We equip radiation-survey crews for fire brigades and civil protection, and we pay for their repairs ourselves.
We need a backpack quadcopter with a radionuclide identifier, so that one person can walk to a site and measure without entering it.

1. One person carries it, and puts it together and takes it apart without tools. Taken apart, the body fits in 400 x 350 x 200 mm and nothing else is longer than 500 mm.
2. Ready to fly with the identifier, it weighs no more than 7.5 kg. The rotor tips stay inside our 1.6 m round launch mat.
3. It flies for 36 minutes with the identifier on one set of batteries.
4. Batteries travel as passengers' hand luggage, so each holds no more than 100 Wh.
5. The identifier names gamma emitters, and still counts close to a strong source.
6. Other payloads of up to 2 kg must go on in its place by hand, and hold in manoeuvres at 3 g. The identifier hangs at least 200 mm above the ground.
7. It works in dust and rain to IP54, from -30 to +50 °C.
8. It should take a landing at 2 m/s without damage. Whatever does break in a bad landing is swapped by the crew on the spot, and must not take the body with it.
9. It holds its position close to structures when satellites are lost, and shows the pilot the way ahead by day and night.
10. A switch on the aircraft cuts all power to the drives without relying on software.
11. We will take 200 a year. This is a premium product, but the pieces that crews break most often must be cheap to replace.

The choice of processes and suppliers is yours.

# The design

**What has to lift, and for how long**

I start from a working mass of 5.9 kg: about 5 kg of aircraft and 0.9 kg of identifier. Each rotor then carries 5.9 x 9.81 / 4 = 14.5 N in hover. The longest flight wants the largest rotors, and the 1.6 m mat would allow a radius of about 325 mm with 20 mm between the discs. I choose 279 mm on motors 410 mm from the middle. The tips sweep a circle of 1,378 mm, and neighbouring discs clear each other by 22 mm.

The ideal hover power is 14.5^1.5 / sqrt(2 x 1.225 x 0.2445) = 71 W a rotor, or 284 W in all. With losses and electronics I budget 600 W. Rotors of 229 mm would raise that by 279/229 to about 730 W, and the flight would end after 32 minutes. The largest rotors would save power, but arms and blades would grow with them.

The 100 Wh limit settles the batteries. Six 21700 cells in series give 6 x 3.6 V x 4.5 Ah = 97 Wh, so I use four packs, 389 Wh together. At 600 W that is 39 minutes to empty. Each pack has its own fuse and switch, and in hover each gives only about 7 A, or 8.6 A at 6.8 kg.

**Arms that come off**

Folding arms would keep everything in one piece, but a bent arm would then mean work on the body. I make each arm a complete plug-in unit with motor, controller and rotor. A 20 mm plug slides 41 mm into a reamed socket, and a sprung latch hooks into a groove in it. A key stands left or right of the middle, so an arm fits only the sockets for its direction of rotation. With its blades folded back, an arm packs to about 290 mm.

The full thrust of 38 N bends the arm with 38 N x 216 mm = 8.2 N m at the socket's mouth. I size the plug for 20 N m. Its seal groove, 17.6 mm outside and 11 mm inside, then sees 44 MPa at most, which is little for 7075, even if the groove's corners triple it.

Stiffness sizes the beam, not strength. It is 6061 tube with a 20 mm bore, tapering from 26 to 22 mm. The blades pass at about 88 Hz in hover at 5.9 kg, 95 Hz at 6.8 kg and 102 Hz with a 2 kg payload, and I estimate the arm's first bending at 115 Hz. A hard climb near 3,400 rpm still excites it (2 x 3,400 / 60 = 113 Hz), so the controllers must be set to pass through that speed without dwelling. A ring test of the first arm must confirm the figure.

All wires run inside the beam, with slack coiled there so that the controller can be drawn out. Three 15 A spring pins a pole carry the 28 A peak, and two of them still would.

**Motor and rotor**

Direct drive avoids a gearbox. A bought 290 rpm/V motor gives 60 / (2π x 290) = 0.033 N m an ampere: 0.5 N m at 15 A for good and 0.92 N m at 28 A briefly. If 0.92 N m gives 38 N, hover takes 0.35 N m at 5.9 kg. If the aircraft reaches 6.8 kg, it takes 0.40 N m, and 0.47 N m with a 2 kg payload, which is close to the 0.5 N m. A thrust stand must confirm this.

The shaft runs in two sealed 696 bearings. Its head and a screwed retainer carry the thrust, so no press fit has to. The windings stay open to the cooling air, while the controller sits sealed in the pod below.

The blades are moulded in glass-filled nylon. Carbon laminate would be stiffer, but blades are what crews break, and eight are needed for each aircraft. Each turns on a 4 mm shoulder screw held in both hub and hub plate. Centrifugal force, which I estimate at up to 800 N, holds it straight and puts 800 / (2 x 12.6) = 32 MPa of shear on the screw. Bending over the 7.5 mm between them adds about 140 MPa, so it is hardened.

**A body that is also a heat sink**

The frame must hold four arms in line and carry away 15 W from the vision computer and the radio. A plastic tub does neither well. Milling it from solid means a block of 243 x 243 x 39 mm, over 6 kg, most of it cut to chips. At 200 a year I choose an investment casting in A356 with 1.8 mm walls, and machine only the rim, the lobes' ends and the holes.

The top cover and belly are large and thin, so they are moulded. Small housings with low loads are printed in nylon, which needs no tool. Flat metal pieces are cut on a laser.

A heat spreader of 1050 aluminium links computer and radio to the frame by four straps. The two flight computers ride on four soft dampers. Their 56 g on 4 x 0.35 N/mm ring at 25 Hz, so a tenth of the 88 Hz blade shake passes, and half of the shafts' 44 Hz.

Four downward-tilted cameras and a laser altimeter hold position without satellites. The nose camera sees daylight and heat through a zinc sulphide window. The compass sits in a pod outside the frame, away from the power wiring.

**Legs that give way first**

I use 8 x 1 mm tubes of pultruded glass fibre, held in their sockets by an O-ring that snaps behind a ramp. A tube of 7075 would yield at about 50 N across its end, after bending 71 mm. Four such legs would store 4 x ½ x 50 N x 0.071 m = 7 J, but a 2 m/s landing brings ½ x 6.8 x 2² = 13.6 J if the aircraft reaches 6.8 kg, and they would stay bent. Glass fibre, which I take at 600 MPa and 40 GPa, breaks at about 59 N after bending 150 mm, so four legs store 4 x ½ x 59 N x 0.15 m = 17.7 J and spring back. The flight boards must keep the rotors lifting until the legs have stopped the fall, so that the aircraft's weight doesn't add to this. Then they must take the lift away, but over about 90 mm of travel the weight absorbs only 6 J, so the legs still throw the aircraft up again at about 1.5 m/s. Thicker tubes would pass more force into the casting. As it is, the ferrule at the socket sees only about 300 MPa when the tube breaks, so the tube goes first and a new leg is pushed in by hand.

**Identifier and mount**

A 45 mm sodium iodide cube gives the spectrum for naming isotopes, and a small Geiger tube counts where the crystal is swamped. Screws would need a tool, so the payload slides on a 60° dovetail. Its tapered nose pushes a spring pin aside, which then drops into a notch. Two kilograms at 3 g are 59 N, or about 15 N for each of the mount's four M4 screws.

**Assembly and service**

Sockets, boards and side units go on the frame first, then belly, deck and cover. Beams are bonded and pinned before any wire is threaded. The sealant under the sockets and side units stays soft, so these still come off. The packs are welded shut, so one bad cell costs a whole pack. The buyer pays for repairs, and must still be asked whether the sealing is worth that.

**Check against the brief**

1. Packing: met. The body is about 342 x 294 x 153 mm, inside 400 x 350 x 200 mm, plus a soft pull cord below. The longest piece is a leg, 441 mm of the 500 mm allowed. Arms, legs, packs and payload all come off by hand.
2. Mass: not shown yet. Mat: met. The pieces as drawn come to about 6.7 kg, not the 5.9 kg that I started from. With so much aluminium it may reach 6.8 kg, less than a tenth inside 7.5, and the larger rotors and arms under 3 add to that. It must lose metal as said there, and be weighed. The tips are inside the mat at 1,378 mm.
3. Endurance: missed. At 5.9 kg there would be 39 minutes on paper, but the pieces as drawn come to about 6.7 kg. At 6.8 kg the power rises to about 740 W and 31 minutes remain. Even 5.9 x (38.9 / 36)^(2/3) = 6.2 kg drains the packs in 36 minutes, so frame, sockets and pods must lose metal, and the rotors must grow within the mat, on longer and stiffer arms. Larger rotors turn more slowly and take more torque, so the arms' bending, the dampers and the motors must be matched to them.
4. Batteries: met, 97 Wh each against 100 Wh. The packs must also pass the UN 38.3 tests before they travel by air.
5. Identification and strong fields: to be tested with sources.
6. Payload: 2 kg leaves thrust of 152 N against 77 N of weight, if the aircraft reaches 6.8 kg with the identifier. Changing by hand is met. Holding at 3 g isn't shown yet: before release I proof-load the plastic belly in the load path at +50 °C with 90 N, about 1.5 times the 59 N at 3 g, to show a margin against dropping the payload. A 2 m/s landing, stopped in about 0.1 m, averages 2 x (2² / 0.2 + 9.81) = 60 N and peaks higher, so the proof load must rise to cover the peak measured in the drops under 8. Ground clearance is met at 241 mm against 200 mm, or about 229 mm when the legs spread under the weight.
7. IP54 and temperature: to be tested. Standing in still air at +50 °C, computer and radio must be set to throttle, and the test must show that video and position holding keep up. Cold cells give less, so the flight time at -30 °C must be measured too.
8. Landing at 2 m/s without damage: to be tested by dropping. The legs store 17.7 J against 13.6 J, or against ½ x 7.9 x 2² = 15.8 J with a 2 kg payload, as long as all four land together and their feet slide outward. Feet that grip load the legs as struts, so the drops must include rough ground and tilted landings. They must also show that the aircraft doesn't tip over when the legs spring back. That the frame stays whole while the legs bend or break: to be tested in the same drops. Swapping a leg or a whole arm on the spot: met. A blade alone needs tools, so its whole arm is swapped. Swapping an antenna, the altimeter or the compass on the spot: missed, as their leads end inside the body. They must get gaskets instead of sealant, and screws and sealed plugs that the crew can reach from outside with a pocket key; where the plugs sit, and how screws and gaskets fit round them, has to be worked out. The model below has neither these fastenings nor the changes under 3, and I won't release it before mass, rotors, arms, the drops, the belly's proof load and the fastenings and seals of antennas, altimeter and compass are settled.
9. Position holding and forward view: fitted, to be tested in flight.
10. Power cut: met. A latching button holds the four pack switches on by wire, with no processor between.
11. Cost: not costed; the spares must be priced before release. Blades (in matched pairs), legs and arms are separate spares.

design.py (build123d, millimetres) builds the pieces and their assembly, and ends with product, the parts list, where each made piece names the folder of its shop programs. Its other words: bodies: what moves as one, the first standing still; joins: how the copies of a body hold; joints: a tree, each at 0 in the pose drawn; stops: copies that meet at the end of a range; springs: their two ends; cables: drawn only; order: each copy with the way it comes from, and how far; show: about six seconds of the product at work; limbs: a latch, tab or flap that bends as part of its piece; yearly: how many are made in a year; spec: the ratings, loads, sizes and flows of such a product; drives: what moves each axis; tools: tool points with their payload; balances: it walks, flies, swims or balances. Part 1 of 4:

FILE: design.py
"""Backpack quadcopter with a radionuclide identifier. The nose looks along -y."""

import math
from typing import NamedTuple

from build123d import *


# ---------------------------------------------------------------- layout
ARM_ANGLES = (45, 135, 225, 315)  # rear left, rear right, front right, front left
SIDE_ANGLES = (0, 90, 180, 270)  # compass, tail, altimeter, nose
MOTOR_R = 410
ARM_Z = 410
FRAME_Z = 383
POD_Z = 398
ROTOR_R = 279
SPIN = (1, -1, 1, -1)  # +1 is anticlockwise from above
HUB_ANGLES = (-59, 160, -58, -50)
BLADE_LAGS = (-9, 1, -12, 9)
CORD = 1.5  # O-ring cord
GLAND_W, GLAND_DEPTH = 2, 1.2
SPONGE, SPONGE_W, SPONGE_DEPTH = 2, 2.2, 1.35  # sponge cord for the long plastic rims, and its groove
SEAL_WASHERS = {3: (3.2, 7, 0.5), 2.5: (2.7, 6, 0.5), 2: (2.2, 5, 0.3)}  # nylon: bore, outside, thickness
PRESS = 0.02  # dowels in their reamed holes
PITCH = {2.5: 0.45, 3: 0.5, 4: 0.7}
CLEAR_M25, CLEAR_M3, CLEAR_M4 = 2.7, 3.2, 4.3
PILOT_22, PILOT_29 = 1.7, 2.3  # for thread-forming screws
LENS_THREAD, LENS_PITCH, LENS_HOLE = 12, 0.5, 12.2  # S-mount M12 x 0.5
WINDOW_D, WINDOW_T = 15, 1
BOARD_T = 1.6
GASKET_T, GASKET_FITTED = 3, 2.2  # soft closed-cell foam
DRAFT = 1

# ---------------------------------------------------------------- frame and deck
FRAME_HALF, FRAME_H = 110, 39
FRAME_WALL, FRAME_FLOOR, END_WALL = 1.8, 1.8, 4.5
LOBE_R, LOBE_W, WAIST_R = 146, 52, 26
SLOPE_FROM, LEG_ROOT_R, LEG_LEAN = 122, 134.5, 29.4
LEG_PAD_Y, LEG_PAD_T = 16.5, 5.5
LEG_SCREW_X, LEG_SCREW_Y = 6.5, 20
PORT_Z, PORT_D = 25, 22
PORT_SCREW_Y, PORT_SCREW_Z = 31, (-16, 8)
PORT_RIB = 6
BOSS_D, BOSS_H = 6.4, 7
DECK_T, DECK_OPENING_R = 1, 98
DECK_SCREW_X, DECK_SCREW_Y = 121, 29
BELLY_SCREW_R, BELLY_SCREW_ANGLE = 92, 26
STANDOFF_AT, DAMPER_AT, FLOOR_RIB_L = 40, 19, 20
FLOOR_EYE_D, FLOOR_WINDOW, WIRE_SLOT = 40, [(29, 10, 4), (47, 28, 8), (83.5, 28, 6)], [(62, 9, 4), (91, 19, 5)]  # one side's corners of each window
COVER_DOWEL, COVER_DOWEL_L, COVER_DOWEL_DEPTH = (106.8, 20), 8, 4  # two dowels put deck and cover, and so the liners, over the blade headers
STATIC_X, STATIC_ZS, STATIC_D = 48, (20, 30), 4  # the barometers' ports in the tail wall
LOBE_WIRE_D = 16
DECK_Z = FRAME_Z + FRAME_H

# ---------------------------------------------------------------- top cover
COVER_R, COVER_H, COVER_EDGE_R, COVER_WALL = 104, 40, 10, 2
COVER_FLANGE_R, COVER_SEAL_R, COVER_SCREW_R, COVER_SEAT, COVER_EAR_D = 107, 104.25, 111.5, 3, 11
DOME_R, DOME_H, DOME_EDGE_R = 29, 13, 10
WELL_WALL, HOOK_WELL, HOOK_WELL_R, HOOK_FLOOR = 1.2, (5.8, 21.4), 35, 9
HOOK_T, HOOK_W, HOOK_FOOT, HOOK_ROOT, HOOK_TAB = 2.4, 20, (5, 8.5), 9.5, 9
HOOK_BITE, HOOK_RAMP, HOOK_SWING = 2.6, 30, 6.8
GNSS_SCREW_R, GNSS_Z, BUTTON_R = 22, 35, 60
BLIND_NUT_L, BLIND_NUT_THREAD = 7, 6
COVER_HOLE_D, DOWEL_PLAY = 3.6, 0.1  # the screws leave the locating to the dowels
COVER_Z = DECK_Z + DECK_T

# ---------------------------------------------------------------- batteries: 6S1P
BAY_R = 65.5
CELL_D, CELL_H, CELL_PITCH = 21.3, 70.2, 22.5  # 21700 cell
CELL_ROOM = 21.7  # the thickest that such cells come
CELL_CAP_H, TERMINAL_RING = 0.8, (11, 20.5, 0.4)
HOLDER_BAR, HOLDER_H, HOLDER_RISES = 13, 6, (5, 54)
CASE_H, CASE_WALL, PACK_DRAFT = 80, 1.5, 0.6
CASE_W = CELL_PITCH + CELL_D + 2 * CASE_WALL + 0.4
CASE_L = CASE_W + CELL_PITCH
GROOVE_W, GROOVE_DEPTH = 3.6, 4  # the key that lets a pack in one way round only
LID_T, LID_LAP, LID_SPIGOT = 2, 3.5, 1.5
GRIP, CORD_Y, CORD_Z, PULL_CORD_D = (40, 2, 7), 15, 5, 2.5
MONITOR_Z, MONITOR_T = 4.2, 1.2
PAD_T, PAD_FITTED, TOP_PAD_T, BARRIER_T = 3, 1.9, 2, 0.5
STRIP_T, STRIP_W, TAB_W, TAB_REACH, TAB_DROP = 0.3, 10, 6, 9, 4.6
PACK_PLUG_X, PACK_PLUG, BLADE_REACH = -6, (8, 28), 3.2
PACK_TRAVEL = 0.5  # a pack goes so much further in than where its hook catches
LINER_GAP, LINER_WALL, LINER_FLOOR, LINER_EAR_Y = 0.6, 1.3, 1.2, 42.3
LINER_LIFT, COLLAR_PLAY, RIB_PLAY = 0.9, 0.6, 0.4  # over the cast floor, round the blade header, and at a pack's ends
SIDE_RIB_PLAY, PACK_GASKET_FITTED = 0.15, 2  # the side ribs keep a pack upright under its one hook, so that its gasket is squeezed all round
LINER_SPIGOT, SPIGOT_PLAY = (5, 0.9), 0.1  # on each ear, in a recess of the cover
RIM_W, COLLAR_W, COLLAR_H, GASKET_LAP = 1.5, 2.2, 2.5, 3
BURST_AT, BURST_D, BURST_SEAT = (15, CELL_PITCH / 2), 8, (13.5, 0.5)  # two vents in each lid let a failing cell's gas out upward
BREATHER_AT, BREATHER_D = (-BURST_AT[0], BURST_AT[1]), 2  # under a vent patch; the pack breathes with height and heat, and its burst vents stay whole
PROBE, PROBE_RISE = (2, 4, 10), 30  # a thermistor on the side of each middle cell
LINER_FROM = -PACK_TRAVEL - LINER_FLOOR
PACK_Z = FRAME_Z + FRAME_FLOOR + LINER_LIFT - LINER_FROM
LINER_TO = COVER_Z + COVER_H - COVER_WALL - PACK_Z
RIM_TO = CASE_H - PACK_GASKET_FITTED
HEADER_SEAT = LINER_FROM - COLLAR_H - GASKET_FITTED
STRIP_Z = MONITOR_Z + MONITOR_T + PAD_FITTED + BARRIER_T
CELL_Z = STRIP_Z + STRIP_T
HOOK_L = PACK_Z + CASE_H + LID_T - COVER_Z - HOOK_FLOOR

# ---------------------------------------------------------------- waist ring and belly
RING_R, RING_H, RING_STEP = 100.5, 15, 7
RING_SEAL_R = 98.25
BELLY_R, BELLY_LOW_R, BELLY_H, BELLY_EDGE_R = 99, 93, 30, 6
BELLY_SEAT, POCKET_W = 16, 7.4
CHIN, CHIN_Y = (54, 22, 0.6), -70  # the sunken panel ahead of the payload mount
BELLY_WALL, BELLY_FLOOR, BELLY_RIB = 2, 2.5, (39.5, 8)
EYE_R, EYE_D = 93, 40  # the camera lobes
NAV_R, NAV_Z, NAV_TILT = 101, 8, 52
NAV_BEZEL_D, NAV_BEZEL_H = 19, 5
RING_Z = FRAME_Z - RING_H
BELLY_Z = RING_Z - BELLY_H

# ---------------------------------------------------------------- boards in the body
POWER_D, POWER_GAP, SPACER_H = 160, 10, 8
ARM_PLUG_R, ARM_DATA_R, EDGE_PLUG_R, FLIGHT_PLUG_X = 66, 73.5, 75, 9
EDGE_PLUG_ANGLES = {"vision": 202, "radio": 112, "payload": 292}
SPREADER_SIZE, SHEET_T = (96, 104), 1.5
STRAP_W, STRAP_R, STRAP_END, STRAP_PAD, STRAP_PAD_FITTED = 36, 81.5, 93, (8, 34, 2), 1.5
VISION_SIZE, VISION_Y, VISION_SCREWS = (87, 50, 12), -9, (78, 42)
RADIO_SIZE, RADIO_Y, RADIO_SCREWS = (54, 28, 8), 34, 46
FLIGHT_SIZE, FLIGHT_SCREW_AT, FLIGHT_PLUG_R, BUTTON_PLUG = 60, 26, 26, (24, 15)
# 56 g on four balls of 0.35 N/mm ring at 25 Hz: half of the shafts' 44 Hz gets through, and a tenth of the blades' 88 Hz
DAMPER_D, DAMPER_H, DAMPER_WALL, DAMPER_NECK, DAMPER_LIP = 12, 13, 0.8, 6, (8.4, 1.5)
BAROMETER_AT, HOOD, HOOD_WALL, NIPPLE, NIPPLE_Z = (14, -10), (7.4, 9.4, 6), 1, (2.2, 1, 4), 4  # nipple: outside, bore and length
POWER_Z = FRAME_Z - POWER_GAP - BOARD_T
SPREADER_Z = POWER_Z - SPACER_H - SHEET_T
STRAP_H = FRAME_Z - STRAP_PAD_FITTED - SPREADER_Z
TRAY_Z = FRAME_Z + FRAME_FLOOR + DAMPER_H
FLIGHT_ZS = [TRAY_Z + SHEET_T + SPACER_H + level * (SPACER_H + BOARD_T) for level in (0, 1)]

# ---------------------------------------------------------------- units on the frame's sides
PLATE_W, PLATE_H, PLATE_DROP, PLATE_T = 76, 35, 4, 2
BEZEL_D, BEZEL_STEP, BEZEL_NOSE_D, BEZEL_H = 31, 7, 21, 11
BOOM_L, BOOM_W, BOOM_LOW, BOOM_SEAM, BOOM_TOP, BOOM_WALL = 78, 44, -12.5, -3, 4.5, 1.8
BOOM_SCREWS = [(x, side * y) for x, y in ((12, 26), (71, 14)) for side in (1, -1)]
BOOM_FLANGE, BOOM_LID_GAP, BOOM_WIRE_Z = 3, 0.3, -7
BARREL_X, BARREL_D, BARREL_H = 60, 17, 31
COMPASS_L, COMPASS_W, COMPASS_H, COMPASS_DROP, COMPASS_EDGE_R = 44, 54, 32, 5, 8
COMPASS_SCREW_Y = 8
ANTENNA_Z, ANTENNA_FACES = 326, ((0, 99), (180, 110))  # angle and radius of each bracket's face
RADOME_L, RADOME_W, RADOME_H, RADOME_WALL = 34, 44, 29, 1.6
BRACKET_L = 40
BRACKET_SCREW_X, BRACKET_SCREW_Y, COAX_X = -34, 14, -25

# ---------------------------------------------------------------- arm socket and latch
SOCKET_L, SOCKET_H, SOCKET_NOSE_X, SOCKET_EDGE_R = 48, 26, 20, 1.5
SOCKET_MOUTH_W, SOCKET_MOUTH_R = 28, 11
PLUG_D, PLUG_L, PLUG_PLAY = 20, 41, 0.03  # 20 H7/g6
STEP_D, STEP_L, SEAL_CONE = 22, 9, 20  # the key slot lies in this wider step, which the O-ring passes untouched before the cone squeezes it
BORE_STOCK = 0.8  # on the diameter
SOCKET_SCREW_Y, SOCKET_SCREW_Z, DOWEL_Y, DOWEL_D = 11, 8.5, 22.5, 2.5
SOCKET_HOLLOW_Y, SOCKET_HOLLOW_L, SOCKET_BARREL_D, SOCKET_BOSS = 14, 38, 24.6, 6
SOCKET_BOARD_D, SOCKET_EAR, CONTACT_BOARD_D, CONTACT_EAR = 22, (150, 12.4, 13), 16, (180, 9, 11.5)  # an ear clocks each board in its seat: angle, its reach and its notch's
EAR_W, SEAT_PLAY = 3.6, 0.1
SOCKET_SEAT = BOARD_T + 0.2  # the screws never clamp the board
LINK_COPPER_D = 12.8  # on socket and contact boards all copper stays inside this, clear of the metal that they lie on
CONTACT_SEAL = (14.4, 19.6, 7.5)  # bore, outside and free length
CONTACT_BLOCK, TARGET_T = (12.4, 6), 1
KEY_D, KEY_X, KEY_Y, KEY_SLOT_W = 3, -2.6, 2, 3.04  # the key stands left or right of the middle by the rotor's hand
PIVOT_X, PIVOT_Z, PIVOT_D = 22, -16.5, 2.5
CHEEK_GAP, CHEEK_W = 6.6, 14
HOOK_WINDOW = (8.5, 20)
LATCH_W, LATCH_SWING, CATCH_PLAY = 6, 13.9, 0.4
HEEL_L, HEEL_SWING = 16.5, 3  # with the arm out, the heel stops the latch so far past shut
BAR_FROM, BAR_TO, BAR_L, BAR_T = 4.5, 14.5, 36, 3.3
BAR_HOLLOW, BAR_HOLLOW_Y = (7, 11, 1.7), 11
SPRING_X, SPRING_D, SPRING_WIRE, SPRING_SEAT, SPRING_FREE = 9.5, 7, 0.7, 2, 11.5
SPRING_FITTED = -SOCKET_H / 2 - PIVOT_Z + 2 * SPRING_SEAT

# ---------------------------------------------------------------- root plug, beam and pod
ARM_ROOT_D, ARM_TIP_D = 26, 22  # the arm first bends at 115 Hz, above the blades' passing in hover (81 to 102 Hz, with the load)
BEAM_BORE, BOND_GAP, TONGUE_L = 20, 0.1, 20
BEAM_PIN_D, BEAM_PIN_L, BEAM_PIN_HOLE = 3, 5, 3.2  # pressed into a tongue's wall and bedded in the beam's adhesive; it ends short of the wire way
NECK_L = 27
CATCH_FROM, CATCH_W, CATCH_D, PLUG_SEAL_X = -36, 4, 17.4, -15
WIRE_D, PLUG_HOLLOW_D, PLUG_HOLLOW_L, NECK_HOLLOW_D, NECK_HOLLOW_L = 11, 14, 20, 15.5, 43
POD_D, POD_TOP_D, POD_H, POD_SKIRT, POD_NECK_X, POD_FLARE_R = 58, 53, 28, 6, -44, 18
POD_WALL, POD_DECK, POD_SEAT_D, POD_LEDGE, POD_LEAD_IN = 1.8, 2.5, 54, 0.5, (0.6, 30)  # the lead-in's width and angle
POD_DUCT_W, POD_DUCT_FLOOR, POD_DUCT_ROOF, POD_HOLLOW_X = 12, -4.5, 5.2, -32  # floor and roof from the arm's axis
CUP_D, CUP_DEPTH, CUP_WALL, PILOT_DEPTH = 10, 7.5, 1.5, 2.3  # a closed cup under the deck shuts the turning retainer and its screw off from the leads
PHASE_WAY, PHASE_PITCH, PHASE_PLUG, PHASE_MATED = (16.9, 0), 3.5, (5.4, 9), 17  # MR30: width, height of the board's half, and of both halves
BUSH_W, BUSH_SQUEEZE, BUSH_GRIP, PHASE_LEAD_D, PHASE_GAP = 8, 0.3, 4, 3, 0.3
BUS_PLUG, BUS_PITCH, BUS_PLUG_X, BUS_LEAD_D = (11, 6, 22), 5, -40, 2.4  # XT30, mated and sleeved
CAP_H, CAP_PROUD = 5, 0.5
CAP_RECESS_D, CAP_FLOOR, CAP_SEAL_Z = 41, 2, 1.7
CAP_RELIEF_D, CAP_RELIEF = 49, 0.5  # the rim stands back from the controller's vias, and bears on bare laminate only
POD_BOSS_W, POD_BOSS_L = 5.6, 6  # the bosses for the cap's screws and dowel run out into the wall
ESC_D, ESC_COPPER_D = POD_SEAT_D - 0.3, 51  # the seat centres the controller
CAP_SCREW_R, CAP_SCREW_ANGLES = 23, (106, 226, 330)  # uneven, so that controller and cap fit one way only
CAP_DOWEL_ANGLE, CAP_DOWEL_L, CAP_DOWEL_DEPTH = 25, 10, 5.5  # it clocks both before the screws go in
LAMP_R, LAMP_ANGLES, LAMP_D = 16, (190, 262), 13.5
LAMP_HOLE_D, LAMP_T = 8.5, 1
HEAT_PAD, HEAT_PAD_AT = (12, 25, 4), (9, 0)
MOUTH_R = LOBE_R + SOCKET_L
BEAM_L = MOTOR_R + POD_NECK_X - MOUTH_R - NECK_L
ESC_Z = CAP_H - CAP_PROUD
TONGUE_D = BEAM_BORE - 2 * BOND_GAP
PHASE_TOP = ESC_Z + BOARD_T + PHASE_MATED - POD_H

# ---------------------------------------------------------------- motor: heights from the top of the pod
BELL_D, BELL_TOP, BASE_D, BASE_T = 51, 26, 43, 4
BEARING_BORE, BEARING_D, BEARING_W = 6, 15, 5  # 696
TUBE_D, TUBE_TOP, PILOT_H, PRELOAD_T = 19, 20, 2, 0.5
MOTOR_SCREW_R, BASE_WINDOW_R, BASE_WINDOW_D = 15, 16, 8
STATOR_D, STATOR_Z, STATOR_H, COIL_END, SLOTS, POLES, AIR_GAP = 43, 7, 12, 2.3, 24, 28, 0.4
YOKE_BORE, YOKE_FROM, YOKE_TO = 48, 5, 23
BELL_BOSS_D, BELL_UNDER, BELL_WEB, BELL_RIM = 18, 21, 1.6, 1.6
VENT_R, VENT_D, VENTS = 15.7, 9, 6
RACE_D, RETAINER_T, SPIGOT_D, SPIGOT_H = 8.4, 1.5, 7, 3
SPACER_L, SPACER_COLLAR = TUBE_TOP + PILOT_H - 2 * BEARING_W, (11.6, 3, 5)  # between the inner rings; its collar centres it until the shaft is in

# ---------------------------------------------------------------- rotor
HINGE_R, HUB_W, HUB_T, HUB_BLOCK_L, HUB_SCREW_R, HUB_PLATE_T = 20, 13, 6, 19, 6, 3
HINGE_D, HINGE_SEAT, WASHER_T, WAVE_GAP, FOLD = 4, 1.5, 0.8, 0.7, 106
ROOT_D, ROOT_T, ROOT_BUSH_D = 20, 6, 7
HUB_H = HUB_T + WASHER_T + ROOT_T + WAVE_GAP
BLADE_Z = HUB_T + WASHER_T + ROOT_T / 2
# from the hinge: leading edge, trailing edge, thickness, land at both edges, pitch angle, camber, rise
BLADE_ROWS = [
    (10, 8, -8, ROOT_T, ROOT_T, 0, 0, 0),
    (25, 7, -8, 4.9, 3.2, 9, 0.2, 0.2),
    (45, 9, -13, 4.3, 1.4, 17, 0.6, 0.8),
    (70, 14, -19, 4.2, 1.0, 19, 1.1, 1.4),
    (95, 18, -23, 4.0, 0.9, 18, 1.4, 1.8),
    (125, 18, -22, 3.6, 0.9, 15, 1.4, 2.2),
    (160, 15, -16, 3.0, 0.9, 12, 1.1, 2.6),
    (195, 12, -10, 2.4, 0.9, 10, 0.7, 3),
    (225, 9, -7, 1.9, 0.9, 9, 0.5, 3.4),
    (247, 5, -6, 1.5, 0.9, 8, 0.3, 3.7),
    (ROTOR_R - HINGE_R, 0, -5, 1.1, 0.9, 7, 0.1, 3.8),
]

# ---------------------------------------------------------------- legs: lengths down from the frame's slope
LEG_D, LEG_WALL = 8, 1
LEG_FLANGE, LEG_BOSS_D, LEG_BOSS_H = (22, 52, 4.5), 16, 23
LEG_SPIGOT_D, LEG_SNAP_D, LEG_SNAP_H, LEG_RING_D = 10, 10.6, 5, 8
LEG_LEAD_IN, LEG_LEAD_RADII = (0.7, 20), (0.2, 1)  # the ring's lead-in after ISO 3601-2: width and angle, and the radii at mouth and bore
LEG_SNAP_ANGLE, LEG_SNAP_CHAMFER = 30, 0.5  # the ramp that the ring catches behind and the chamfer at the flange share the angle
FERRULE_D, FERRULE_TAPER, FERRULE_END, FERRULE_TIP_D = 12, 62, 95, 9.6
TUBE_FROM, FERRULE_HOLLOW = 40, (6, 33)
FOOT_D, FOOT_H, FOOT_EDGE_R, FOOT_NECK_D, FOOT_SOLE = 23, 27, 2, 11, 6
LEG_ROOT_Z = (LEG_ROOT_R - SLOPE_FROM) * math.tan(math.radians(LEG_LEAN))
LEG_L = FOOT_EDGE_R + (FRAME_Z + LEG_ROOT_Z - FOOT_EDGE_R - (FOOT_D / 2 - FOOT_EDGE_R) * math.sin(math.radians(LEG_LEAN))) / math.cos(math.radians(LEG_LEAN))
LEG_TUBE_L = LEG_L - TUBE_FROM - FOOT_SOLE

# ---------------------------------------------------------------- payload mount and detector
MOUNT_W, MOUNT_L, MOUNT_H = 76, 84, 12
DOVETAIL_W, DOVETAIL_H, DOVETAIL_ANGLE, DOVETAIL_PLAY = 44, 9, 60, 0.1
MOUNT_SCREW_X, MOUNT_SCREW_Y, MOUNT_WINDOW = 32.5, 30, (44, 66)
RAIL_POCKET, RAIL_POCKET_Y = (7, 39, 10), 5.5
INDEX_Y, INDEX_Z, INDEX_D, INDEX_TIP_X, INDEX_STROKE = -20, -7, 4, -22, 6
BLOCK_L, CONNECTOR, CONNECTOR_PITCH = 14, (28, 7, 8), 4.4  # five spring pins on five lands
MOUNT_KEY, MOUNT_KEY_L, MOUNT_GROOVE = (22.5, 37), 5, (3, 2.4)  # the payload enters nose first only
MOUTH_FLARE, NOSE_GAP, NOSE_W, NOSE_ANGLE, NOSE_CHAMFER = 8, 0.4, 43.5, 20, 1.5  # lead-ins; the nose pushes the index pin aside
ADAPTER_W, ADAPTER_NECK, ADAPTER_WINDOW, ADAPTER_SCREWS = 62, 3, (35, 64), (39, 64)
BOX_LOW, BOX_HIGH, BOX_H, BOX_EDGE_R = 88, 95, 66, 4
BOX_WALL, BOX_FLOOR = 2, 2.5
BOX_LID, BOX_LID_TOP, BOX_LID_H, BOX_LID_RIM = 98, 90, 16, 3
BOX_VENTS, BOX_VENT_D, BOX_VENT_DEPTH = [(24, -36), (-24, -36)], 6.5, 1
BOX_SEAL, BOX_SCREW_AT, BOX_SCREW_SEAT, WELL_D, BUSH_D = 90.5, 39.5, 4, 7.4, 8
CAN, CAN_H, FOAM, FOAM_T, FOAM_FITTED, FOAM_RING_H = 51, 50, 61, 4, 3, 6
STACK_BOARD, STACK_SCREWS, STACK_T, STACK_GAP, SHIELD_T = (78, 62), (70, 50), 1.2, 4, 1
STACK_INLET, INLET_PLUG = (0, -18), (0, -26.5)  # the plug lies flat, clear of the bush
GEIGER_D, GEIGER_L, GEIGER_Y, GEIGER_Z = 8, 50, 38, 40
ADAPTER_Z = BELLY_Z - MOUNT_H - ADAPTER_NECK
BOX_Z = ADAPTER_Z - BOX_LID_H - BOX_H
WELL_TOP = BOX_FLOOR + CAN_H + 2 * FOAM_FITTED
STACK_ZS = [WELL_TOP + SHIELD_T + level * (STACK_T + STACK_GAP) + 2 for level in range(3)]


# ================================================================ helpers
FLIP = Rot(180, 0, 0)
TO_X = Rot(0, 90, 0)  # stands a piece's z along +x
TO_Y = Rot(-90, 0, 0)  # stands a piece's z along +y
ON_FLOOR = (Align.CENTER, Align.CENTER, Align.MIN)
HANGING = (Align.CENTER, Align.CENTER, Align.MAX)


def tan(degrees):
    return math.tan(math.radians(degrees))


def polar(radius, angle, across=0):
    """The point at a radius and angle, and so far to the left of that ray."""
    c, s = math.cos(math.radians(angle)), math.sin(math.radians(angle))
    return radius * c - across * s, radius * s + across * c


def corners(x, y):
    return [(x, y), (-x, y), (-x, -y), (x, -y)]


def on(places, *more):
    """Each of the further places, seen from each of the first."""
    return [a * b for a in places for b in more]


def spots(points, z=0):
    return [Pos(x, y, z) for x, y in points]


def figure(points, plane=Plane.XY):
    """A sketch through corner points; a third number rounds that corner."""
    with BuildSketch(plane) as sketch:
        Polygon(*[p[:2] for p in points], align=None)
        for x, y, *radius in points:
            if radius and radius[0]:
                fillet(sketch.vertices().sort_by_distance((x, y, 0))[0], radius[0])
    return sketch.sketch


def rounded(width, length, radius, plane=Plane.XY, at=(0, 0)):
    with BuildSketch(plane) as sketch:
        with Locations(at):
            RectangleRounded(width, length, radius)
    return sketch.sketch


def mirrored(side):
    """A sketch that is symmetric about x, from the corners on its +y side."""
    return figure([(x, -y, *r) for x, y, *r in side] + side[::-1])


def level(z):
    return Plane.XY.offset(z)


def turn(profile):
    """Adds the round body of a profile of (radius, z)."""
    revolve(figure(profile, Plane.XZ), Axis.Z)


def pegs(places, d, height, mode=Mode.ADD):
    """Round bosses or plain holes that rise from their places."""
    with Locations(*places):
        Cylinder(d / 2, height, align=ON_FLOOR, mode=mode)


class Holes(NamedTuple):
    """Like holes, each running down the -z of its place. kind: drill, ream or tap."""

    places: list
    d: float
    depth: float
    kind: str = "drill"
    blind: bool = False
    pitch: float = 0

    @property
    def lead(self):
        return self.pitch or PITCH[self.d]

    @property
    def drill_d(self):
        if self.kind == "tap":
            return round(self.d - self.lead, 1 if self.d > 3 else 2)
        return round(self.d - 0.2, 1) if self.kind == "ream" else self.d

    @property
    def drill_depth(self):
        """To the end of the drill's full diameter."""
        return self.depth + (3 * self.lead if self.kind == "tap" else 1 if self.kind == "ream" else 0)


def drill(*sets):
    for holes in sets:
        r, core, deep = holes.d / 2, holes.drill_d / 2, holes.drill_depth
        end = [(core, -holes.depth), (core, -deep), (0, -deep - core / tan(59))] if holes.blind else [(0, -holes.depth)]
        section = [(0, 0), (r, 0), (r, -holes.depth), *end]
        tool = Solid.revolve(figure(list(dict.fromkeys(section)), Plane.XZ).face(), 360, Axis.Z)
        with Locations(*holes.places):
            add(tool, mode=Mode.SUBTRACT)


# ================================================================ places
ARMS = [Rot(0, 0, a) for a in ARM_ANGLES]
AXES = [Rot(0, 0, a) for a in SIDE_ANGLES]
SLOPES = on(ARMS, Pos(LEG_ROOT_R, 0, LEG_ROOT_Z) * Rot(0, -LEG_LEAN, 0))
LOBE_ENDS = on(ARMS, Pos(LOBE_R, 0, ARM_Z - FRAME_Z))
PORTS = on(AXES, Pos(FRAME_HALF, 0, PORT_Z))
PORT_SCREWS = [(side * PORT_SCREW_Y, z) for side in (1, -1) for z in PORT_SCREW_Z]
SOCKET_SCREWS = corners(SOCKET_SCREW_Y, SOCKET_SCREW_Z)
DOWELS = [(DOWEL_Y, 0), (-DOWEL_Y, 0)]
LEG_SCREWS = corners(LEG_SCREW_X, LEG_SCREW_Y)
DECK_SCREWS = [polar(DECK_SCREW_X, a, side * DECK_SCREW_Y) for a in ARM_ANGLES for side in (1, -1)]
COVER_SCREWS = [polar(COVER_SCREW_R, a) for a in ARM_ANGLES]
BELLY_RAYS = [Rot(0, 0, a + side * BELLY_SCREW_ANGLE) * Pos(BELLY_SCREW_R, 0) for a in SIDE_ANGLES for side in (1, -1)]
BELLY_SCREWS = [(place.position.X, place.position.Y) for place in BELLY_RAYS]
STANDOFFS = corners(STANDOFF_AT, STANDOFF_AT)
DAMPERS = corners(DAMPER_AT, DAMPER_AT)
COVER_DOWELS = [(side * COVER_DOWEL[0], COVER_DOWEL[1]) for side in (1, -1)]
STATIC_PORTS = [Pos(STATIC_X, FRAME_HALF, z) * TO_Y for z in STATIC_ZS]
BURSTS = [(BURST_AT[0], side * BURST_AT[1]) for side in (1, -1)]
FLIGHT_SCREWS = corners(FLIGHT_SCREW_AT, FLIGHT_SCREW_AT)
VISION_HOLES = corners(VISION_SCREWS[0] / 2, VISION_SCREWS[1] / 2)
RADIO_HOLES = [(RADIO_SCREWS / 2, 0), (-RADIO_SCREWS / 2, 0)]
SPREADER_SCREWS = [(x, y + VISION_Y) for x, y in VISION_HOLES] + [(x, y + RADIO_Y) for x, y in RADIO_HOLES]
GNSS_SCREWS = [polar(GNSS_SCREW_R, a) for a in SIDE_ANGLES]
LINER_EARS = [(0, LINER_EAR_Y), (0, -LINER_EAR_Y)]
BAY_CENTRES = on(AXES, Pos(BAY_R, 0, 0))
COVER_BAYS = on(BAY_CENTRES, Pos(0, 0, PACK_Z - COVER_Z))
CELLS = [(column * CELL_PITCH / 2, row * CELL_PITCH) for row in (-1, 0, 1) for column in (-1, 1)]
TABS = [Rot(0, 0, a) * Pos(*CELLS[0]) for a in (0, 180)]
NAV_FACES = on(ARMS, Pos(NAV_R, 0, NAV_Z) * Rot(0, 90 + NAV_TILT, 0))
BRACKET_FACES = [Rot(0, 0, a) * Pos(r, 0, 0) for a, r in ANTENNA_FACES]
BRACKET_SCREWS = [(BRACKET_SCREW_X, BRACKET_SCREW_Y), (BRACKET_SCREW_X, -BRACKET_SCREW_Y)]
COMPASS_SCREWS = [(COMPASS_SCREW_Y, -COMPASS_DROP), (-COMPASS_SCREW_Y, -COMPASS_DROP)]
MOUNT_SCREWS = corners(MOUNT_SCREW_X, MOUNT_SCREW_Y)
BLOCK_SCREWS = [Pos(side * MOUNT_SCREW_X, -MOUNT_L / 2, -MOUNT_H / 2) * Rot(90, 0, 0) for side in (1, -1)]
PAYLOAD_WIRE = (0, -MOUNT_L / 2 - BLOCK_L + 4.5)
ADAPTER_HOLES = corners(ADAPTER_SCREWS[0] / 2, ADAPTER_SCREWS[1] / 2)
BOX_SCREWS = corners(BOX_SCREW_AT, BOX_SCREW_AT)
STACK_HOLES = corners(STACK_SCREWS[0] / 2, STACK_SCREWS[1] / 2)
CAP_SCREWS = [polar(CAP_SCREW_R, a) for a in CAP_SCREW_ANGLES]
CAP_DOWEL = polar(CAP_SCREW_R, CAP_DOWEL_ANGLE)
PHASE_PADS = [(PHASE_WAY[0], k * PHASE_PITCH) for k in (-1, 0, 1)]
LAMPS = [polar(LAMP_R, a) for a in LAMP_ANGLES]
MOTOR_SCREWS = [polar(MOTOR_SCREW_R, a) for a in ARM_ANGLES]
HUB_SCREWS = [(HUB_SCREW_R, 0), (-HUB_SCREW_R, 0)]
HINGES = [(HINGE_R, 0), (-HINGE_R, 0)]


def facing(points, x=0):
    """Places at (y, z) on a wall that looks along +x."""
    return [Pos(x, y, z) * TO_X for y, z in points]


# ================================================================ body
def frame_outline(inset=0, end_inset=0, z=0):
    flank, end = LOBE_W / 2 - inset, LOBE_R - end_inset
    waist = (FRAME_HALF - inset) * math.sqrt(2) - flank
    lobe = [(waist, -flank, WAIST_R + inset), (end, -flank, 0), (end, flank, 0), (waist, flank, WAIST_R + inset)]
    return figure([(*polar(along, a, across), r) for a in ARM_ANGLES for along, across, r in lobe], level(z))


FRAME_HOLES = [
    Holes(spots(DECK_SCREWS, FRAME_H), 3, 7, "tap", blind=True),
    Holes(spots(COVER_DOWELS, FRAME_H), DOWEL_D - PRESS, COVER_DOWEL_DEPTH, "ream", blind=True),
    Holes(spots(BELLY_SCREWS + STANDOFFS, BOSS_H), 3, BOSS_H, "tap"),
    Holes(spots(DAMPERS, FRAME_FLOOR), DAMPER_NECK, FRAME_FLOOR),
    Holes(STATIC_PORTS, STATIC_D + 0.1, FRAME_WALL),
    Holes(on(PORTS, TO_X), PORT_D, FRAME_WALL),
    Holes(on(PORTS, *facing(PORT_SCREWS)), 3, PORT_RIB, "tap"),
    Holes(on(LOBE_ENDS, TO_X), LOBE_WIRE_D, END_WALL),
    Holes(on(LOBE_ENDS, *facing(SOCKET_SCREWS)), CLEAR_M3, END_WALL),
    Holes(on(LOBE_ENDS, *facing(DOWELS)), DOWEL_D + PRESS, END_WALL, "ream"),
    Holes(on(SLOPES, *on(spots(LEG_SCREWS), FLIP)), 3, LEG_PAD_T, "tap"),
]


def frame_casting(stock=0):
    """The tub with its four lobes; stock lies on the rim and the lobes' ends."""
    with BuildPart() as frame:
        extrude(frame_outline(end_inset=-stock), FRAME_H + stock)
        with Locations(*SLOPES):
            Box(70, 120, 30, align=HANGING, mode=Mode.SUBTRACT)
        with BuildPart(mode=Mode.SUBTRACT) as room:
            extrude(frame_outline(FRAME_WALL, END_WALL, FRAME_FLOOR), FRAME_H)
            fillet(room.edges().group_by(Axis.Z)[0], 1)
            with Locations(*on(SLOPES, Pos(0, 0, FRAME_FLOOR))):
                Box(70, 120, 30, align=HANGING, mode=Mode.SUBTRACT)
            # pads for the leg screws, ribs and bosses
            with Locations(*on(SLOPES, *[Pos(0, side * (LEG_PAD_Y + 10), LEG_PAD_T) for side in (1, -1)])):
                Box(40, 20, 20, align=HANGING, mode=Mode.SUBTRACT)
            with Locations(*on(AXES, *[Pos(FRAME_HALF, side * PORT_SCREW_Y) for side in (1, -1)])):
                Box(2 * PORT_RIB, BOSS_D, 2 * FRAME_H, align=ON_FLOOR, mode=Mode.SUBTRACT)
            with Locations(*on(ARMS, Pos(STANDOFF_AT * math.sqrt(2) - FLOOR_RIB_L / 2, 0))):
                Box(FLOOR_RIB_L, FRAME_FLOOR, BOSS_H, align=ON_FLOOR, mode=Mode.SUBTRACT)
            with Locations(*spots([(math.copysign(FRAME_HALF, x), y) for x, y in COVER_DOWELS])):
                Box(2 * PORT_RIB, 2 * DOWEL_D, 2 * FRAME_H, align=ON_FLOOR, mode=Mode.SUBTRACT)
            pegs(spots(DECK_SCREWS), BOSS_D, 2 * FRAME_H, Mode.SUBTRACT)
            pegs(spots(BELLY_SCREWS + STANDOFFS), BOSS_D, BOSS_H, Mode.SUBTRACT)
        # windows in the floor for the pack plugs and the wires
        with BuildSketch():
            Circle(FLOOR_EYE_D / 2)
            for places, side in ((AXES, FLOOR_WINDOW), (ARMS, WIRE_SLOT)):
                window = mirrored(side)
                with Locations(*places):
                    add(window)
        extrude(amount=FRAME_FLOOR, mode=Mode.SUBTRACT)
    return frame.part


def make_frame():
    with BuildPart() as frame:
        add(frame_casting())
        drill(*FRAME_HOLES)
    return frame.part


def make_deck():
    with BuildPart() as deck:
        with BuildSketch():
            add(frame_outline())
            Circle(DECK_OPENING_R, mode=Mode.SUBTRACT)
        extrude(amount=DECK_T)
        drill(Holes(spots(DECK_SCREWS, DECK_T), CLEAR_M3, DECK_T), Holes(spots(COVER_SCREWS, DECK_T), 4.2, DECK_T), Holes(spots(COVER_DOWELS, DECK_T), DOWEL_D + 2 * DOWEL_PLAY, DECK_T))
    return deck.part


def pack_section(z, grow=0, at=None):
    """The drafted outline of a pack at height z, grown all round; drawn at that height or at another."""
    more = grow + z * tan(PACK_DRAFT)
    return rounded(CASE_W + 2 * more, CASE_L + 2 * more, (CASE_W - CELL_PITCH) / 2 + more, level(z if at is None else at))


def groove_section(z, grow=0, at=None):
    """The key's groove in the +y end of that outline; it narrows as the outline grows."""
    draft = z * tan(PACK_DRAFT)
    half, floor, mouth = GROOVE_W / 2 - grow - draft, CASE_L / 2 - GROOVE_DEPTH + grow + draft, CASE_L / 2 + draft + 1.2
    return figure([(-half, mouth), (-half, floor, half - 0.3), (half, floor, half - 0.3), (half, mouth)], level(z if at is None else at))


def bay_opening():
    """The way through the cover and its rim, from the foot of a pack."""
    return extrude(pack_section(LINER_TO, LINER_GAP), RIM_TO - LINER_TO, taper=-PACK_DRAFT, mode=Mode.PRIVATE)


def cover_wells(grow=0, floor=0):
    """The wells for the hooks; grown, they are the walls round them. The floor is a share of its thickness."""
    top = COVER_H - grow / COVER_WALL
    with BuildPart(mode=Mode.PRIVATE) as wells:
        for axis in AXES:
            mouth = rounded(HOOK_WELL[0] + 2 * grow, HOOK_WELL[1] + 2 * grow, 0.8 + grow, level(top), (HOOK_WELL_R, 0))
            extrude(axis * mouth, HOOK_FLOOR - floor * COVER_WALL - top, taper=DRAFT / 2)
    return wells.part


def cover_profile(inset, foot):
    """From the top of the dome to the foot of the wall."""
    skin, crown = COVER_H - inset, COVER_H + DOME_H - inset
    return [(0, crown), (DOME_R - inset - DOME_H * tan(3 * DRAFT), crown, DOME_EDGE_R - inset), (DOME_R - inset, skin, 0.5 + inset),
            (COVER_R - inset - (skin - foot) * tan(DRAFT), skin, COVER_EDGE_R - inset), (COVER_R - inset, foot)]


def make_top_cover():
    skin = COVER_H - COVER_WALL
    seal_in, seal_out = COVER_SEAL_R - SPONGE_W / 2, COVER_SEAL_R + SPONGE_W / 2
    walls, wells = cover_wells(WELL_WALL, 1), cover_wells()
    with BuildPart() as cover:
        turn([*cover_profile(0, COVER_SEAT), (COVER_FLANGE_R, COVER_SEAT, 1), (COVER_FLANGE_R, 0), (seal_out, 0), (seal_out, SPONGE_DEPTH), (seal_in, SPONGE_DEPTH), (seal_in, 0),
              *cover_profile(COVER_WALL, 0)[::-1]])
        # screw ears, battery openings with raised rims for the gaskets, wells and the receiver's posts
        with BuildSketch():
            with Locations(*on(ARMS, Pos(COVER_SCREW_R, 0))):
                Circle(COVER_EAR_D / 2)
                Rectangle(COVER_SCREW_R - COVER_FLANGE_R + 1.2, COVER_EAR_D, align=(Align.MAX, Align.CENTER))
            with Locations(*COVER_DOWELS):
                Circle(BOSS_D / 2)
            # one dowel has a hole and the other a slot, as the cover grows more than the frame
            with Locations(COVER_DOWELS[0]):
                Circle((DOWEL_D + DOWEL_PLAY) / 2, mode=Mode.SUBTRACT)
            with Locations(COVER_DOWELS[1]):
                SlotCenterToCenter(1, DOWEL_D + DOWEL_PLAY, mode=Mode.SUBTRACT)
        extrude(amount=COVER_SEAT)
        rim, opening = extrude(pack_section(RIM_TO, LINER_GAP + RIM_W), LINER_TO + 1 - RIM_TO, mode=Mode.PRIVATE), bay_opening()
        with Locations(*COVER_BAYS):
            add(rim)
            add(opening, mode=Mode.SUBTRACT)
        add(walls)
        add(wells, mode=Mode.SUBTRACT)
        with Locations(*spots(GNSS_SCREWS, GNSS_Z)):
            Cone(2.2, 2.35, skin + DOME_H - GNSS_Z + 0.1, align=ON_FLOOR)
            Cone(PILOT_22 / 2 + 0.05, PILOT_22 / 2 - 0.08, DOME_H, align=ON_FLOOR, mode=Mode.SUBTRACT)
        drill(Holes(on(BAY_CENTRES, *spots(LINER_EARS, COVER_H)), CLEAR_M3, COVER_WALL), Holes(spots(COVER_SCREWS, COVER_SEAT), COVER_HOLE_D, COVER_SEAT),
              Holes(on(on(BAY_CENTRES, *spots(LINER_EARS, skin)), FLIP), LINER_SPIGOT[0] + 2 * SPIGOT_PLAY, LINER_SPIGOT[1] + SPIGOT_PLAY),
              Holes(on(AXES, Pos(HOOK_WELL_R, 0, HOOK_FLOOR)), 2.4, COVER_WALL), Holes([Pos(*polar(BUTTON_R, ARM_ANGLES[0]), COVER_H)], 8.2, COVER_WALL))
    return cover.part


def make_pack_hook():
    """The origin is the middle of its foot. Its nose lies over the pack's lid, and the lid's edge pushes it aside on the way in."""
    face, back = HOOK_FOOT[0] / 2, HOOK_FOOT[0] / 2 - HOOK_T
    nose = BAY_R - CASE_W / 2 - LID_LAP + HOOK_BITE - HOOK_WELL_R
    side = [(-face, 0), (face, 0), (face, HOOK_L), (nose, HOOK_L), (nose, HOOK_L + 1), (face, HOOK_L + 1 + (nose - face) / tan(HOOK_RAMP)),
            (face, HOOK_L + HOOK_TAB, 0.8), (back, HOOK_L + HOOK_TAB, 0.8), (back, HOOK_FOOT[1], 1), (-face, HOOK_FOOT[1])]
    with BuildPart() as hook:
        extrude(figure(side, Plane.XZ), HOOK_W / 2, both=True)
        pegs([Pos(0, 0, 0)], PILOT_22, HOOK_FOOT[1] - 1, Mode.SUBTRACT)
    return hook.part


def lobed(radius, lobe_d, z):
    """A circle with the four camera lobes."""
    with BuildSketch(level(z)) as sketch:
        Circle(radius)
        with Locations(*[polar(EYE_R, a) for a in ARM_ANGLES]):
            Circle(lobe_d / 2)
        fillet([v for v in sketch.vertices() if abs(math.hypot(v.X, v.Y) - radius) < 0.01 and abs(v.Y) > 1], 5)
    return sketch.sketch

def make_waist_ring():
    bore, lip = RING_R - 2, RING_SEAL_R - 2.25
    lobe = EYE_D + 2 * (RING_R - BELLY_R)
    with BuildPart() as ring:
        extrude(lobed(RING_R, lobe, 0), RING_STEP)
        Cylinder(RING_R, RING_H, align=ON_FLOOR)
        extrude(lobed(bore - 1.5, lobe - 7, 0), RING_STEP - 2, mode=Mode.SUBTRACT)
        revolve(figure([(0, 0), (bore - 2, 0), (bore - 2, RING_STEP - 2), (bore, RING_STEP + 1), (bore, RING_H - 5), (lip, RING_H - 2.5), (lip, RING_H), (0, RING_H)], Plane.XZ), Axis.Z, mode=Mode.SUBTRACT)
        # screw bosses with pilots for the belly, and the seal's groove
        with Locations(*on(BELLY_RAYS, Pos(2, 0))):
            Box(10.5, 7, RING_H, align=ON_FLOOR)
        pegs(spots(BELLY_SCREWS, -1.5), 5.2, 1.5)
        pegs(spots(BELLY_SCREWS, -1.5), CLEAR_M3 + 0.2, RING_H + 1.5, Mode.SUBTRACT)
        with BuildSketch(level(RING_H)):
            Circle(RING_SEAL_R + SPONGE_W / 2)
            Circle(RING_SEAL_R - SPONGE_W / 2, mode=Mode.SUBTRACT)
        extrude(amount=-SPONGE_DEPTH, mode=Mode.SUBTRACT)
    return ring.part


def belly_body(wall=0, floor=0):
    """The bowl with its four camera lobes and eight screw pockets, or the room inside it."""
    low, pocket = floor + 0.6, BELLY_SEAT + 1.5 * wall
    with BuildPart(mode=Mode.PRIVATE) as body:
        with Locations(*on(ARMS, Pos(EYE_R, 0, low))):
            Cone(EYE_D / 2 - wall - (BELLY_H - low) * tan(DRAFT), EYE_D / 2 - wall, BELLY_H - low, align=ON_FLOOR)
        with Locations(*on(NAV_FACES, Pos(0, 0, -wall))):
            Box(60, 60, 30, align=ON_FLOOR, mode=Mode.SUBTRACT)
        if not wall:
            fillet([e for e in body.edges() if e.geom_type == GeomType.ELLIPSE], 2)
        turn([(0, floor), (BELLY_LOW_R - wall, floor, BELLY_EDGE_R - wall), (BELLY_R - wall, BELLY_H), (0, BELLY_H)])
        with BuildSketch(level(pocket)):
            with Locations(*on(BELLY_RAYS, Pos(5, 0))):
                SlotCenterToCenter(10, POCKET_W + 2 * wall)
        extrude(amount=-pocket, taper=-DRAFT, mode=Mode.SUBTRACT)
    return body.part


LENS_HOLES = Holes(NAV_FACES, LENS_HOLE, BELLY_WALL)


def belly_moulding():
    outside, room = belly_body(), belly_body(BELLY_WALL, BELLY_FLOOR)
    with BuildPart() as belly:
        add(outside)
        extrude(rounded(*CHIN[:2], 3, at=(0, CHIN_Y)), CHIN[2], mode=Mode.SUBTRACT)
        with BuildPart(mode=Mode.SUBTRACT):
            add(room)
            # screw bosses with their ties, and floor ribs that lead the payload's weight to the walls
            with Locations(*spots(BELLY_SCREWS, BELLY_H)):
                Cone(3.9, 3.7, BELLY_H - BELLY_SEAT, align=HANGING, mode=Mode.SUBTRACT)
            with BuildSketch(level(BELLY_H)):
                with Locations(*on(BELLY_RAYS, Pos(5, 0))):
                    Rectangle(6, BELLY_WALL)
            extrude(amount=BELLY_SEAT - BELLY_H, taper=-DRAFT, mode=Mode.SUBTRACT)
            with BuildSketch(level(BELLY_RIB[1])):
                with Locations((BELLY_RIB[0], 0), (-BELLY_RIB[0], 0)):
                    Rectangle(1.5, 2 * BELLY_R)
            extrude(amount=-BELLY_RIB[1], taper=-DRAFT, mode=Mode.SUBTRACT)
            pegs(spots(MOUNT_SCREWS), 14.5, 4, Mode.SUBTRACT)
        with Locations(*spots(BELLY_SCREWS, BELLY_H)):
            Cone(CLEAR_M3 / 2 + 0.05, CLEAR_M3 / 2 + 0.25, BELLY_H - BELLY_SEAT, align=HANGING, mode=Mode.SUBTRACT)
        drill(Holes(spots(BELLY_SCREWS, BELLY_H), 5.6, 2), Holes(spots(MOUNT_SCREWS, 4), CLEAR_M4, 4),
              Holes(on(BRACKET_FACES, *spots(BRACKET_SCREWS, BELLY_FLOOR)), CLEAR_M3, BELLY_FLOOR),
              Holes(on(BRACKET_FACES, Pos(COAX_X, 0, BELLY_FLOOR)) + spots([PAYLOAD_WIRE], BELLY_FLOOR), 6, BELLY_FLOOR))
    return belly.part


def make_belly():
    with BuildPart() as belly:
        add(belly_moulding())
        drill(LENS_HOLES)
    return belly.part


def bezel_profile(outside, height):
    """A lens holder: tapped from behind, with a seat for its window in front."""
    seat = WINDOW_D / 2 + 0.05
    return [(LENS_THREAD / 2, 0), *outside, (seat, height), (seat, height - WINDOW_T - 0.5), (LENS_THREAD / 2, height - WINDOW_T - 0.5)]


def chamfered(d, low, high, edge=0.5):
    return [(d / 2 - edge, low), (d / 2, low + edge), (d / 2, high - edge), (d / 2 - edge, high)]


NAV_BEZEL_OUTSIDE = [(NAV_BEZEL_D / 2, 0), (NAV_BEZEL_D / 2, NAV_BEZEL_H - 1), (NAV_BEZEL_D / 2 - 1, NAV_BEZEL_H)]
BEZEL_OUTSIDE = [(BEZEL_D / 2, 0), (BEZEL_D / 2, BEZEL_STEP - 1.5), (BEZEL_D / 2 - 1.5, BEZEL_STEP), (BEZEL_NOSE_D / 2, BEZEL_STEP), (BEZEL_NOSE_D / 2, BEZEL_H - 1), (BEZEL_NOSE_D / 2 - 1, BEZEL_H)]
BARREL_OUTSIDE = [(BARREL_D / 2 - 1, 0), (BARREL_D / 2 - 1, BARREL_H - 9), (BARREL_D / 2, BARREL_H - 8), (BARREL_D / 2, BARREL_H - 0.3), (BARREL_D / 2 - 0.3, BARREL_H)]


def make_camera_bezel():
    with BuildPart() as bezel:
        turn(bezel_profile(NAV_BEZEL_OUTSIDE, NAV_BEZEL_H))
    return bezel.part


def make_lens_bezel():
    with BuildPart() as bezel:
        turn(bezel_profile(BEZEL_OUTSIDE, BEZEL_H))
    return bezel.part


BARREL_THREAD_L = 6


def make_altimeter_barrel():
    bore = (LENS_THREAD - LENS_PITCH) / 2
    with BuildPart() as barrel:
        turn(bezel_profile(BARREL_OUTSIDE, BARREL_H)[:-1] + [(bore, BARREL_H - WINDOW_T - 0.5), (bore, BARREL_THREAD_L), (LENS_THREAD / 2, BARREL_THREAD_L)])
    return barrel.part


def port_flange():
    """The outline that all four side units share, on the frame's wall."""
    return rounded(PLATE_W, PLATE_H, 4, Plane.YZ, (0, -PLATE_DROP))


def make_side_plate():
    with BuildPart() as plate:
        extrude(port_flange(), PLATE_T)
        drill(Holes(facing(PORT_SCREWS, PLATE_T), CLEAR_M3, PLATE_T), Holes(facing([(0, 0)], PLATE_T), LENS_HOLE, PLATE_T))
    return plate.part


def boom_plan(z, inset=0, root=0):
    half, wide = BOOM_W / 2 - inset, PLATE_W / 2 - 4 - inset
    side = [(root, wide), (16, wide, 8), (32, half, 14), (BOOM_L - inset, half - 1, 9 - inset)]
    return figure([(x, -y, *r) for x, y, *r in side] + side[::-1], level(z))


BOOM_ROOM_X = BOOM_FLANGE + BOOM_LID_GAP + BOOM_WALL


def make_altimeter_boom():
    floor = BOOM_LOW + BOOM_WALL
    with BuildPart() as boom:
        extrude(boom_plan(BOOM_LOW), BOOM_SEAM - BOOM_LOW)
        fillet([e for e in boom.edges().group_by(Axis.Z)[0] if e.center().X > 1], 1.5)
        extrude(boom_plan(floor, BOOM_WALL, BOOM_ROOM_X), BOOM_SEAM - floor, mode=Mode.SUBTRACT)
        extrude(port_flange(), BOOM_FLANGE)
        extrude(figure([(BOOM_FLANGE, BOOM_LOW), (42, BOOM_LOW), (BOOM_FLANGE, -PLATE_DROP - PLATE_H / 2)], Plane.XZ), BOOM_W / 2 - 2.5, both=True)
        pegs(spots(BOOM_SCREWS, floor), 5, BOOM_SEAM - floor)
        pegs(spots(BOOM_SCREWS, floor), PILOT_22, BOOM_SEAM - floor, Mode.SUBTRACT)
        drill(Holes(facing(PORT_SCREWS, BOOM_FLANGE), CLEAR_M3, BOOM_FLANGE), Holes(facing([(0, BOOM_WIRE_Z)], BOOM_ROOM_X), 5.5, BOOM_ROOM_X),
              Holes([Pos(BARREL_X, 0, floor)], LENS_HOLE, BOOM_WALL))
    return boom.part


def make_altimeter_lid():
    ceiling = BOOM_TOP - BOOM_WALL
    with BuildPart() as lid:
        extrude(boom_plan(BOOM_SEAM, root=BOOM_FLANGE + BOOM_LID_GAP), BOOM_TOP - BOOM_SEAM)
        fillet([e for e in lid.edges().group_by(Axis.Z)[-1] if e.center().X > BOOM_FLANGE + 1], 2.5)
        chamfer([e for e in lid.edges().group_by(Axis.Z)[0] if e.center().X > BOOM_FLANGE + 1], 0.5)
        extrude(boom_plan(BOOM_SEAM, BOOM_WALL, BOOM_ROOM_X), ceiling - BOOM_SEAM, mode=Mode.SUBTRACT)
        pegs(spots(BOOM_SCREWS, BOOM_SEAM), 6.6, ceiling - BOOM_SEAM)
        drill(Holes(spots(BOOM_SCREWS, BOOM_TOP), 2.5, BOOM_TOP - BOOM_SEAM), Holes(spots(BOOM_SCREWS, BOOM_TOP), 4.6, BOOM_TOP - BOOM_SEAM - 3))
    return lid.part


COMPASS_SEAT = COMPASS_L - 9


def make_compass_pod():
    with BuildPart() as pod:
        for wall, mode in ((0, Mode.ADD), (BOOM_WALL, Mode.SUBTRACT)):
            with BuildPart(mode=mode) as shell:
                extrude(rounded(COMPASS_W - 2 * wall, COMPASS_H - 2 * wall, COMPASS_EDGE_R + 1 - wall, Plane.YZ, (0, -COMPASS_DROP)), COMPASS_L - wall)
                fillet(shell.edges().group_by(Axis.X)[-1], COMPASS_EDGE_R - wall)
            if not wall:
                extrude(port_flange(), PLATE_T)
        pegs(facing(COMPASS_SCREWS, COMPASS_SEAT), 5, COMPASS_L - COMPASS_SEAT - 1)
        pegs(facing(COMPASS_SCREWS, COMPASS_SEAT), PILOT_22, 6.5, Mode.SUBTRACT)
        drill(Holes(facing(PORT_SCREWS, PLATE_T), CLEAR_M3, PLATE_T))
    return pod.part


def radome_section(inset, x):
    return rounded(RADOME_W - 2 * inset, RADOME_H - 2 * inset, max(2.5 - inset, 0.6), Plane.YZ.offset(x), (0, RADOME_H / 2))


def make_antenna_bracket():
    high = BELLY_Z - ANTENNA_Z
    with BuildPart() as bracket:
        extrude(radome_section(0, -BRACKET_L), BRACKET_L)
        with Locations((-PLATE_T, 0, high)):
            Box(BRACKET_L, RADOME_W, RADOME_H, align=(Align.MAX, Align.CENTER, Align.MIN), mode=Mode.SUBTRACT)
        # a lip for the radome and a hollow way for the coax
        extrude(radome_section(RADOME_WALL + 0.1, 0), 3)
        extrude(radome_section(RADOME_WALL + 1.3, 0), 3, mode=Mode.SUBTRACT)
        extrude(rounded(27, RADOME_W - 4, 3, level(2), (-PLATE_T - 13.5, 0)), high - 4, mode=Mode.SUBTRACT)
        drill(Holes(facing([(0, high / 2 + 0.5)]), 6, PLATE_T), Holes([Pos(COAX_X, 0, high)], 6, 2), Holes(spots(BRACKET_SCREWS, high), PILOT_29, 9))
    return bracket.part


def make_radome():
    with BuildPart() as radome:
        extrude(radome_section(0, 0), RADOME_L)
        fillet(radome.edges().group_by(Axis.X)[-1], 2)
        extrude(radome_section(RADOME_WALL, 0), RADOME_L - RADOME_WALL, mode=Mode.SUBTRACT)
    return radome.part


def make_heat_spreader():
    """Four straps rise round the power board, and lead the heat of computer and radio into the frame's floor."""
    t, outer = SHEET_T, STRAP_R + SHEET_T
    side = [(0, 0), (outer, 0, 2 * t), (outer, STRAP_H - t, t), (STRAP_END, STRAP_H - t), (STRAP_END, STRAP_H), (STRAP_R, STRAP_H, 2 * t), (STRAP_R, t, t), (0, t)]
    with BuildPart() as plate:
        extrude(rounded(*SPREADER_SIZE, 8), SHEET_T)
        for axis in AXES:
            extrude(axis * figure(side, Plane.XZ), STRAP_W / 2, both=True)
        drill(Holes(spots(STANDOFFS + SPREADER_SCREWS, SHEET_T), CLEAR_M3, SHEET_T))
    return plate.part


def make_flight_tray():
    with BuildPart() as tray:
        extrude(rounded(FLIGHT_SIZE + 4, FLIGHT_SIZE + 4, 6), SHEET_T)
        drill(Holes(spots(DAMPERS, SHEET_T), DAMPER_NECK, SHEET_T), Holes(spots(FLIGHT_SCREWS, SHEET_T), 4.2, SHEET_T), Holes([Pos(0, 0, SHEET_T)], FLOOR_EYE_D, SHEET_T))
    return tray.part


def board(outline, thickness, holes=(), d=CLEAR_M3):
    with BuildPart() as laminate:
        extrude(outline, thickness)
        if holes:
            drill(Holes(spots(holes, thickness), d, thickness))
    return laminate.part


def disc(d):
    with BuildSketch() as sketch:
        Circle(d / 2)
    return sketch.sketch


BLADE_WAYS = [(0, (k - 2.5) * 4.2) for k in range(6)]
BLADE_HOLES, BLADE_HOLE_D = [polar(BAY_R + PACK_PLUG_X, a, y) for a in SIDE_ANGLES for _, y in BLADE_WAYS], 2


def make_power_board():
    with BuildPart() as laminate:
        add(board(disc(POWER_D), BOARD_T, STANDOFFS))
        pegs(spots(BLADE_HOLES), BLADE_HOLE_D, BOARD_T, Mode.SUBTRACT)
    return laminate.part


def make_flight_board():
    return board(rounded(FLIGHT_SIZE, FLIGHT_SIZE, 4), BOARD_T, FLIGHT_SCREWS)


def make_barometer_hood():
    """Bonded over the barometer, it shuts that off from the hull's air; a tube leads from its nipple to a static port."""
    (width, length, height), (outside, bore, reach) = HOOD, NIPPLE
    root = Pos(0, length / 2 - HOOD_WALL, NIPPLE_Z) * TO_Y
    with BuildPart() as hood:
        extrude(rounded(width, length, 1.5), height)
        extrude(rounded(width - 2 * HOOD_WALL, length - 2 * HOOD_WALL, 0.5), height - HOOD_WALL, mode=Mode.SUBTRACT)
        pegs([root], outside, HOOD_WALL + reach)
        pegs([root], bore, HOOD_WALL + reach, Mode.SUBTRACT)
    return hood.part
